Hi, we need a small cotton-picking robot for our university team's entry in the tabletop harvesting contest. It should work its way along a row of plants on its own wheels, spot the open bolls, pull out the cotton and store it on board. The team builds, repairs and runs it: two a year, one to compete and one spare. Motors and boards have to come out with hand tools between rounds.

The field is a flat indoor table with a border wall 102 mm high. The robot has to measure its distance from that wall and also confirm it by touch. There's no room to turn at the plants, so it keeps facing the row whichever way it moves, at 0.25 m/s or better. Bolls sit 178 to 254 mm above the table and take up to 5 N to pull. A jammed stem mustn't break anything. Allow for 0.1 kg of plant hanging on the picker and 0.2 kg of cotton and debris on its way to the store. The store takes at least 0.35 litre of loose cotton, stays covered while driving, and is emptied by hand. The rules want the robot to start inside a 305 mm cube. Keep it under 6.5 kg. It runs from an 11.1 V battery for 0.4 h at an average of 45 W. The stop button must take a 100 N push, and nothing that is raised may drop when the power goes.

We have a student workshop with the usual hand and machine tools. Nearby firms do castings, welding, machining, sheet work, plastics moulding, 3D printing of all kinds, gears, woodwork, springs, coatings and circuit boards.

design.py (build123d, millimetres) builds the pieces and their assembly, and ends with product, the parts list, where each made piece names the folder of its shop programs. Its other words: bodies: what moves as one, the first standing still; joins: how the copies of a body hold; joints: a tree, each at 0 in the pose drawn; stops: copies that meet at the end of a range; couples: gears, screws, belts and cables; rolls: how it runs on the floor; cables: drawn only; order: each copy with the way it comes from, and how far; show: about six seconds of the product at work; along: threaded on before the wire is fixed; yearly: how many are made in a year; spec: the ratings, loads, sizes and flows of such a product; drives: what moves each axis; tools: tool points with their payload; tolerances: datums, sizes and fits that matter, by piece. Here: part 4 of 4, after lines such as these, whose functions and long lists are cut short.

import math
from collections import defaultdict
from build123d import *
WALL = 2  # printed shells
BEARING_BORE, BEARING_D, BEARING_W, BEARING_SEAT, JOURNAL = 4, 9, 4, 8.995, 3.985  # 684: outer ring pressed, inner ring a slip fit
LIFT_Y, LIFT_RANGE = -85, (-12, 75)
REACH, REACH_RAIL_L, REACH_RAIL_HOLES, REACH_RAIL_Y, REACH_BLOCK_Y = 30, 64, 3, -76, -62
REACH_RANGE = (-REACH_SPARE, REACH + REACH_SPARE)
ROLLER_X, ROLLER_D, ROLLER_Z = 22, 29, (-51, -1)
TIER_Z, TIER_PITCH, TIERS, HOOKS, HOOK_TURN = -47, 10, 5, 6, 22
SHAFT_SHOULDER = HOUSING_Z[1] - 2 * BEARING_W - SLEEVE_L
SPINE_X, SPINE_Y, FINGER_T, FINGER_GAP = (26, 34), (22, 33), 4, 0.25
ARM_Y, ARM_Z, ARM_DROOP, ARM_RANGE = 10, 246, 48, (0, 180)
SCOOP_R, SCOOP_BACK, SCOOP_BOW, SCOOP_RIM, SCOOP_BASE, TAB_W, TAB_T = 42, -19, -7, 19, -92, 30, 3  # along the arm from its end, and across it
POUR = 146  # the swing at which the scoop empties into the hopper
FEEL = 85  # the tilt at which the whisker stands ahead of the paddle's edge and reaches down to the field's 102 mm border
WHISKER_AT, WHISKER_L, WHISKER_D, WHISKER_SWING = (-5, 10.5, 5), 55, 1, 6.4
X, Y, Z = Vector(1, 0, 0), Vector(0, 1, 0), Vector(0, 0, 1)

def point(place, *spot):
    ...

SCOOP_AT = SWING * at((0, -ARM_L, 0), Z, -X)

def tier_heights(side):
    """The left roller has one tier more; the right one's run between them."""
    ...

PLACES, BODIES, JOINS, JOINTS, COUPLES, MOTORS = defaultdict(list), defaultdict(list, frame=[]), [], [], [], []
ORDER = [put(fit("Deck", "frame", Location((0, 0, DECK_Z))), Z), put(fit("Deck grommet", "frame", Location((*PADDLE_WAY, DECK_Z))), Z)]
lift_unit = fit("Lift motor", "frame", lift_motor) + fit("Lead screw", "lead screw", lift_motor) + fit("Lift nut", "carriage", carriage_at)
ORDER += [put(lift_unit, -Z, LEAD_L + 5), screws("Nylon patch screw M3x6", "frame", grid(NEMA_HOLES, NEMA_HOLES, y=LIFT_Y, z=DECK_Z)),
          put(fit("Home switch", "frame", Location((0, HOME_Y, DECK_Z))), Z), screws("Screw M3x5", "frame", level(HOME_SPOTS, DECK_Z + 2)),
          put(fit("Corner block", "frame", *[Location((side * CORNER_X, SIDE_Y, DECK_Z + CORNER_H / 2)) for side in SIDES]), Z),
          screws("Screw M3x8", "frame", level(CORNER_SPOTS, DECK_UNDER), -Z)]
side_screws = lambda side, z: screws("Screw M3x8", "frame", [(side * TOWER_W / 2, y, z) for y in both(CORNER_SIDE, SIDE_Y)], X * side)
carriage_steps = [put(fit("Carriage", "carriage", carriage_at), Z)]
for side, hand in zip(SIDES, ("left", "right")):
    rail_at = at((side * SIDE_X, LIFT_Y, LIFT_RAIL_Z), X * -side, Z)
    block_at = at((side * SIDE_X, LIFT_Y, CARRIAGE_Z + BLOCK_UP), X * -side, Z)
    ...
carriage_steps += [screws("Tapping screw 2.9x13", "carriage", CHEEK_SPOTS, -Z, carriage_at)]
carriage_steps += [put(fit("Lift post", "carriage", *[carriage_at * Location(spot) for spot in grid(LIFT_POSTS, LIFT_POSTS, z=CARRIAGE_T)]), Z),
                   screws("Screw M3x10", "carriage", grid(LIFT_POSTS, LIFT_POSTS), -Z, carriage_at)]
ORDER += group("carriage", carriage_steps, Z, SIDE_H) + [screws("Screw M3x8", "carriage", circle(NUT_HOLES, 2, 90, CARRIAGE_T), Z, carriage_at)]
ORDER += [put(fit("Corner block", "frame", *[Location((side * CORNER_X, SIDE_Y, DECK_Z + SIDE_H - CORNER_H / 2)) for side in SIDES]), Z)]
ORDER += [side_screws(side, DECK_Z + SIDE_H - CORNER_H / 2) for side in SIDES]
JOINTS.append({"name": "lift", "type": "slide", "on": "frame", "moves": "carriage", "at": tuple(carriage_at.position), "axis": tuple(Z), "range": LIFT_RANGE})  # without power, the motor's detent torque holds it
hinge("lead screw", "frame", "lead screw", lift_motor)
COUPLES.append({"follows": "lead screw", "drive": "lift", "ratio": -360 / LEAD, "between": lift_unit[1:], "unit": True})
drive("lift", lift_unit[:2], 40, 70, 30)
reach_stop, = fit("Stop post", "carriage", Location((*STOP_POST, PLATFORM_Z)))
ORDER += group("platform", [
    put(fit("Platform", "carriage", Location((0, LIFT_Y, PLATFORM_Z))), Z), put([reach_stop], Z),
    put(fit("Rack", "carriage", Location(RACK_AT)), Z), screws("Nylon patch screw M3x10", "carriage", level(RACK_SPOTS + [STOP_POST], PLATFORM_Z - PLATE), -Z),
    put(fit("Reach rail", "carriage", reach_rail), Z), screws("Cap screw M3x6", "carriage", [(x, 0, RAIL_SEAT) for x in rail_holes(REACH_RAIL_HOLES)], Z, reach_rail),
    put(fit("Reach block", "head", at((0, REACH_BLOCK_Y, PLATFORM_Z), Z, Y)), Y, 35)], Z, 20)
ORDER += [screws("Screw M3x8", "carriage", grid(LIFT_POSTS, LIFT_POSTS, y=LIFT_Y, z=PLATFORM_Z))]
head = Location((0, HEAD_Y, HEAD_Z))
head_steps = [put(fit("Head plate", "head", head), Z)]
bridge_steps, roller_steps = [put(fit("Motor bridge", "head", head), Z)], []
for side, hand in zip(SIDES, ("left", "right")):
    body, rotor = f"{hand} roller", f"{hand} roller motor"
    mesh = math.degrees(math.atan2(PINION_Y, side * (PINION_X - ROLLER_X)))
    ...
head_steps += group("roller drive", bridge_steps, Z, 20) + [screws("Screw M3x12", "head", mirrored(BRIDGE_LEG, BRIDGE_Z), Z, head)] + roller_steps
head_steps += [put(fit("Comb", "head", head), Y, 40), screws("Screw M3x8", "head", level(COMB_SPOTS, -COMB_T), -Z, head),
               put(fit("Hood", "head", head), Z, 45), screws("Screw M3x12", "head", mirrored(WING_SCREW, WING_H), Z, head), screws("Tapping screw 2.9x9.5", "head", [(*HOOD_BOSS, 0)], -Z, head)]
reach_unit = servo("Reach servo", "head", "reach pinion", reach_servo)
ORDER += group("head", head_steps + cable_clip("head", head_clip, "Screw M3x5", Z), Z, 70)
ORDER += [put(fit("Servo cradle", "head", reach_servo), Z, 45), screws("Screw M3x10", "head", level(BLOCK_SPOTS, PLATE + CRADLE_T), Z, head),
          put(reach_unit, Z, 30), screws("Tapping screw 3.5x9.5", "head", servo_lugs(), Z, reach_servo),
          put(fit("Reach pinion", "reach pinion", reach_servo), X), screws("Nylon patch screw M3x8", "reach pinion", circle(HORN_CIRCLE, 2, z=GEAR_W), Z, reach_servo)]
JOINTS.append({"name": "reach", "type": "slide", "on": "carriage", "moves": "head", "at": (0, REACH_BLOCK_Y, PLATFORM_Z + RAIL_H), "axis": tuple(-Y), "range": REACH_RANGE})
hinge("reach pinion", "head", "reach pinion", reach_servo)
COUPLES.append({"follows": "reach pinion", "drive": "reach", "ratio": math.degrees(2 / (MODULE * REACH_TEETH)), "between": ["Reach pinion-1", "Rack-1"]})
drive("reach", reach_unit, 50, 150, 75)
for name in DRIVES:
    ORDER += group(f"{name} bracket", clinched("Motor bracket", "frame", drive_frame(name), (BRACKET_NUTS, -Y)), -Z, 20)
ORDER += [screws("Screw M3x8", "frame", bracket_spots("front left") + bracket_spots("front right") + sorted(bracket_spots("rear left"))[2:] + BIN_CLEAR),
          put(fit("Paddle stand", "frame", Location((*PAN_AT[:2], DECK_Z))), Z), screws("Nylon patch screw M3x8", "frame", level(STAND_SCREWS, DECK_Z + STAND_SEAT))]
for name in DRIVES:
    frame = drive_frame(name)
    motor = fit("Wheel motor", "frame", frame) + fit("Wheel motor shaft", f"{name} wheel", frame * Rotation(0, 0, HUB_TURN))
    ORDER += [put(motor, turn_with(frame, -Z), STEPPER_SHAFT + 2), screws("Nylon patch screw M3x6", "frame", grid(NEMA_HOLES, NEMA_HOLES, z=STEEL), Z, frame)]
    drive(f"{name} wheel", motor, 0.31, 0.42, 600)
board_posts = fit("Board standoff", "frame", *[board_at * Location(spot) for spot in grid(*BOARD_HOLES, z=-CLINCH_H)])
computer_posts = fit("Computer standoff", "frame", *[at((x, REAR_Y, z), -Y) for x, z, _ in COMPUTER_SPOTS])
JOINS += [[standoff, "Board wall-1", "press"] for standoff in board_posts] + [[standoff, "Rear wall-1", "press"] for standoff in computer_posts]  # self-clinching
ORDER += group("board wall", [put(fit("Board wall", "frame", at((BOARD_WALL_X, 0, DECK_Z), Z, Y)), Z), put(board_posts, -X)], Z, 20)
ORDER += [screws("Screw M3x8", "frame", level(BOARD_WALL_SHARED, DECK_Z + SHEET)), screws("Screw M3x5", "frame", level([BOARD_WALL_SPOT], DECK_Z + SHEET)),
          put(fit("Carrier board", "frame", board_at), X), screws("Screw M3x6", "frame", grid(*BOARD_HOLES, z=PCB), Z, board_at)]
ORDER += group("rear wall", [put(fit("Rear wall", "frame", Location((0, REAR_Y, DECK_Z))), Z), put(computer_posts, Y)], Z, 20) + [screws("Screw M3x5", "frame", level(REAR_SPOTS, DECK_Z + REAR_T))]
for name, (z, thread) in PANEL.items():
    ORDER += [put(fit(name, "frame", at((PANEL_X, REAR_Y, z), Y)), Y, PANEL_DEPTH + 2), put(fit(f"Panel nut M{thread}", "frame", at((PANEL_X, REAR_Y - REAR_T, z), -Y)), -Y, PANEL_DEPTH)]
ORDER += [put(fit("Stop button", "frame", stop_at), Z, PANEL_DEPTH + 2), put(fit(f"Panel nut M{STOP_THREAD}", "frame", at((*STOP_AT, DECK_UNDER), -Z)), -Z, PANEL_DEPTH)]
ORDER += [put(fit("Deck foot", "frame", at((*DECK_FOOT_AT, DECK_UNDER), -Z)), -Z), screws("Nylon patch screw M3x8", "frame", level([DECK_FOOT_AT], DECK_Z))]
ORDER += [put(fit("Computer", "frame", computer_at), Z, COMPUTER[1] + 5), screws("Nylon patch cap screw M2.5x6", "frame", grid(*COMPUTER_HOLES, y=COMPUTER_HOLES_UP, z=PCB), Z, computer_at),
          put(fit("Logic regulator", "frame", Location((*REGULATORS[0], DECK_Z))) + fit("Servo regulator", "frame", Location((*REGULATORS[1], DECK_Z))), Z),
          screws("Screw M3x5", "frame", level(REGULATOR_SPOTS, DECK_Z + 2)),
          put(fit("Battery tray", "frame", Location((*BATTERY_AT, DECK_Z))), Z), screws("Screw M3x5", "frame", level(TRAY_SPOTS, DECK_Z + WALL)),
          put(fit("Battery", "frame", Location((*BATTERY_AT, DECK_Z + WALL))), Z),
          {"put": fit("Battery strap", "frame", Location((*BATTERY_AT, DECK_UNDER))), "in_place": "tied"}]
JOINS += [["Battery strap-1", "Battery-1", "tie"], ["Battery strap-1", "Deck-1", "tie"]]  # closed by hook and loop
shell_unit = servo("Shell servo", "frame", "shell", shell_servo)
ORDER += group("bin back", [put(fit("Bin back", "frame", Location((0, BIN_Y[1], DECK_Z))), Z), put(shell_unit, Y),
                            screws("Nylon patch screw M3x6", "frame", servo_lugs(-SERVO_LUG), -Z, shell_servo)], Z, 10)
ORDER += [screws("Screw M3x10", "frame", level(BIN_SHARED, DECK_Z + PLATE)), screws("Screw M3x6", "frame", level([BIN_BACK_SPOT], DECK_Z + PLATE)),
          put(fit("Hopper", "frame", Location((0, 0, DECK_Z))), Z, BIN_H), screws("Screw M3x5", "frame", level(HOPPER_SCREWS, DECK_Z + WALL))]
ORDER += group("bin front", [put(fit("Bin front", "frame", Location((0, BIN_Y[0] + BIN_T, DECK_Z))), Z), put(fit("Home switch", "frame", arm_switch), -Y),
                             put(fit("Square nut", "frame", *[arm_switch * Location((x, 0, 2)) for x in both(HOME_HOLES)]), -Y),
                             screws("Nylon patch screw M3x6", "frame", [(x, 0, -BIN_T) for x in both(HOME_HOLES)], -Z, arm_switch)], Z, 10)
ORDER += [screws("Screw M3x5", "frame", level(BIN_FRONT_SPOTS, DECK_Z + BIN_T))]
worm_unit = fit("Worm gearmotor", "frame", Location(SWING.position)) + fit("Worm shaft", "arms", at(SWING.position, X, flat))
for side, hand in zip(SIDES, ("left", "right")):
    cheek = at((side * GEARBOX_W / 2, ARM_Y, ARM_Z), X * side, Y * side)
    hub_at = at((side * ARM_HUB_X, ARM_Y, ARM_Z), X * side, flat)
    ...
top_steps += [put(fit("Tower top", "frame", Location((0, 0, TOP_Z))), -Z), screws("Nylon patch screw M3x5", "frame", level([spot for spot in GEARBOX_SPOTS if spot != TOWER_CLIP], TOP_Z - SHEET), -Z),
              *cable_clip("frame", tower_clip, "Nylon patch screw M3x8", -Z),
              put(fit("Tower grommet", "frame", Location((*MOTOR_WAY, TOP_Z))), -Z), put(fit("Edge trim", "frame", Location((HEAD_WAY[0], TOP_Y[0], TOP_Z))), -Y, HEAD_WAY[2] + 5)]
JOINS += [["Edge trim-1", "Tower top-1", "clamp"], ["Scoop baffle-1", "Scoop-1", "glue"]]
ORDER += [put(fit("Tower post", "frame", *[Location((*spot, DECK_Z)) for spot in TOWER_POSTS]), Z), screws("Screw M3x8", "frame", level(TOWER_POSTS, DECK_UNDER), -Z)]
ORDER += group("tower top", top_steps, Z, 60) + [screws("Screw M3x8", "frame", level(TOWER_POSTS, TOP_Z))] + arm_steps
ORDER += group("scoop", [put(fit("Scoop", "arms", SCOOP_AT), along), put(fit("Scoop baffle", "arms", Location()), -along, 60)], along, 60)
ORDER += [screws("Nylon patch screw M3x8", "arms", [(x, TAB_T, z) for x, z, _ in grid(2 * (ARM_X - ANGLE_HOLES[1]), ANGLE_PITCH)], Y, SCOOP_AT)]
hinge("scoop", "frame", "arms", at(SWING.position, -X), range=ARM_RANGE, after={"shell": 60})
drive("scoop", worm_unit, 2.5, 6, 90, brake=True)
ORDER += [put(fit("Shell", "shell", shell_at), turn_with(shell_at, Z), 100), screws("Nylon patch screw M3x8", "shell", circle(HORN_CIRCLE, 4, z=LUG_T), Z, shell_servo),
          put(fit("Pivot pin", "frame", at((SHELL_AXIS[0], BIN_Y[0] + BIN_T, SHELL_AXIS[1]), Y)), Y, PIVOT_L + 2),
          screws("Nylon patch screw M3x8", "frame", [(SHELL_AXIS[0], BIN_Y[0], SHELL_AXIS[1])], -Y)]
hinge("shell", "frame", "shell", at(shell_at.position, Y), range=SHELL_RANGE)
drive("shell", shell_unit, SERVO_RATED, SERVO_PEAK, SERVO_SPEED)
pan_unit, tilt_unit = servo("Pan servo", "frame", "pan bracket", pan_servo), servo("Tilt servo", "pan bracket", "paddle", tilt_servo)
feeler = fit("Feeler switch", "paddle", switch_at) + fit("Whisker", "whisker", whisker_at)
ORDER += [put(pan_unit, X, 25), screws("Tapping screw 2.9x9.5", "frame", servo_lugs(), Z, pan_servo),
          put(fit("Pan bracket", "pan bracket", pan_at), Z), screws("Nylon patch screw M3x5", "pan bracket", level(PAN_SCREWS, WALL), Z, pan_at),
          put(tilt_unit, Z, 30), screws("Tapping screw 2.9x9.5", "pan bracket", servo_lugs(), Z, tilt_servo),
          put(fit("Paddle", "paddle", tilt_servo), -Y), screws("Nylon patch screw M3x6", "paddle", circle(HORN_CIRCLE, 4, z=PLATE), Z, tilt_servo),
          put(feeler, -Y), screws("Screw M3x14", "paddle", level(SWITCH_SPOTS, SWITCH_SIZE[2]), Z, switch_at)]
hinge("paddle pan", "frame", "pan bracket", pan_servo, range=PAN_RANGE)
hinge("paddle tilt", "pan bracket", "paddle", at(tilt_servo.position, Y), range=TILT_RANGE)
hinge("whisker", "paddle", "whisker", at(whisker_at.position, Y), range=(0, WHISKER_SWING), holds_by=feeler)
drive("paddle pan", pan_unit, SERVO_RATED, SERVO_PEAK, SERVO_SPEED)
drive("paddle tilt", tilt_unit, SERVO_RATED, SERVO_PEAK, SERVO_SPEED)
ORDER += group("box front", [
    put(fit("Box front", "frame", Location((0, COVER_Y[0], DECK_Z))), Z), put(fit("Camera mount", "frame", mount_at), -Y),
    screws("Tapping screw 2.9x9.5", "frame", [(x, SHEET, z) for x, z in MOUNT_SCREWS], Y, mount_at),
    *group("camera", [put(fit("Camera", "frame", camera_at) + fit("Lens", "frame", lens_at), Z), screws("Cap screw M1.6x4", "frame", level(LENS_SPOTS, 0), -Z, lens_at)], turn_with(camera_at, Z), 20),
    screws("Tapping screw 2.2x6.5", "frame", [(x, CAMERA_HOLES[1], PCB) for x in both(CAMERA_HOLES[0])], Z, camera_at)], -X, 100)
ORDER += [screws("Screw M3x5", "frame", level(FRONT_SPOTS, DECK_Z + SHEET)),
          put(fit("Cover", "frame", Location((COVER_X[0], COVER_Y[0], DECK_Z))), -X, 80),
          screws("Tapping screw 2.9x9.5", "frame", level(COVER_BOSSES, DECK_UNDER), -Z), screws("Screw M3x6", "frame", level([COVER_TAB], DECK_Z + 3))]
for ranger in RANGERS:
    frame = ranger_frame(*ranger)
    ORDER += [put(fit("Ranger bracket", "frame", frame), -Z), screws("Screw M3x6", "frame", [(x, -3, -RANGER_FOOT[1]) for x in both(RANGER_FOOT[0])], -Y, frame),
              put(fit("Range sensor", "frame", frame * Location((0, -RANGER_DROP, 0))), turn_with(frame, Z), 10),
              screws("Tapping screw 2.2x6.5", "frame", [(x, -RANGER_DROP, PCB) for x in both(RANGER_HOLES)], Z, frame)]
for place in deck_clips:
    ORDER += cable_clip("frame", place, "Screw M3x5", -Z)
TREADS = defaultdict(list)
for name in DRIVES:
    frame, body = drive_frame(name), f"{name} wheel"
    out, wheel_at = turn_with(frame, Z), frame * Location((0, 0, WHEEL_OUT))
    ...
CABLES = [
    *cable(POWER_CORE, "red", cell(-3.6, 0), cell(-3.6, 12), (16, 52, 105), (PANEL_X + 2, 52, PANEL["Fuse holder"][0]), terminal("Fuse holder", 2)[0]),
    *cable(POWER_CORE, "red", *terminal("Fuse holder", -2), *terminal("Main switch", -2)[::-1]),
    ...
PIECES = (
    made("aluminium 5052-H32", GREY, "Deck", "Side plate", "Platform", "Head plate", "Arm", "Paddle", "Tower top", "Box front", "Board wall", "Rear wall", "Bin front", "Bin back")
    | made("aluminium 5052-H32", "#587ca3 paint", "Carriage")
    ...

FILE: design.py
product = {
    "name": "Tabletop cotton-picking robot on omni wheels",
    "yearly": 2,
    "pieces": PIECES,
    "bodies": BODIES,
    "joins": JOINS,
    "joints": JOINTS,
    "couples": COUPLES,
    "drives": MOTORS,
    "stops": [{"joint": "lift", "at": LIFT_RANGE[0], "between": ["Lift block-1", "Corner block-1"]}, {"joint": "lift", "at": LIFT_RANGE[1], "between": ["Lift block-1", "Corner block-3"]},
              *[{"joint": "reach", "at": end, "between": ["Head plate-1", reach_stop]} for end in REACH_RANGE],
              {"joint": "scoop", "at": ARM_RANGE[0], "between": ["Arm-2", arm_rest]},
              {"joint": "whisker", "at": WHISKER_SWING, "between": feeler}],
    "rolls": {"along": tuple(X), "wheels": [[body, *TREADS[body]] for body in ("front right wheel", "rear left wheel")]},
    "tools": [{"on": "Left roller-1", "at": tuple(point(head, -ROLLER_X, 0, TIER_Z + 2 * TIER_PITCH)), "payload_kg": 0.1},
              {"on": "Scoop-1", "at": tuple(point(SCOOP_AT, 0, SCOOP_BOW + SCOOP_R - WALL, SCOOP_BASE / 2)), "payload_kg": 0.2}],
    "cables": CABLES,
    "order": ORDER,
    # The rollers turn only with the head out, where the comb sheds the cotton into the scoop's pocket. With the head drawn in and the shell open, the scoop
    # swings over the top at full speed and brakes in 0.3 s to POUR: the cotton slides off the baffle into the funnel and down into the hopper, and the shell shuts it.
    "show": [{"move": {"paddle tilt": FEEL, "roll": 120}, "seconds": 1.1},
             {"move": {"lift": 50, "reach": REACH, "paddle pan": -90}, "seconds": 1.3},
             {"move": {"left roller": 360, "right roller": 360}, "seconds": 1},
             {"move": {"reach": 0, "lift": 0, "shell": 75, "paddle tilt": 0}, "seconds": 1.3},
             {"move": {"scoop": POUR, "paddle pan": 0}, "seconds": 1.8},
             {"move": {"scoop": POUR}, "seconds": 0.4},
             {"move": {"scoop": 0}, "seconds": 1.8},
             {"move": {"shell": 0, "roll": 0}, "seconds": 1}],
    "tolerances": {"Roller shaft": {"general": "ISO 2768-mK", "features": [{"at": (0, JOURNAL / 2, SHAFT_SHOULDER + BEARING_W), "size": (-0.006, 0.006)}]},
                   "Bearing housing": {"general": "ISO 2768-mK", "features": [{"at": (0, BEARING_SEAT / 2, SHAFT_SHOULDER + BEARING_W), "size": (-0.005, 0.005)}]}},
    # Roller and comb are sized for a jam at the motors' full stall, without the current limit: 0.48 N m at 20 from the axis, 24 N a roller and 48 N on the comb.
    "spec": {"grams": 5500, "volts": 11.1, "watts": 45, "run_hours": 0.4,
             "loads": [{"on": "Left roller-1", "newtons": 24, "way": tuple(-Y), "at": tuple(point(head, -ROLLER_X, 0, TIER_Z))},
                       *[{"on": "Comb-1", "newtons": 24, "way": tuple(Y * way), "at": tuple(point(head, side * SPINE_X[0], SPINE_Y[0], tier_heights(-side)[0]))}
                         for side, way in ((-1, 1), (1, 1), (1, -1))],
                       {"on": "Stop button-1", "newtons": 100, "way": tuple(-Z)}]},
}
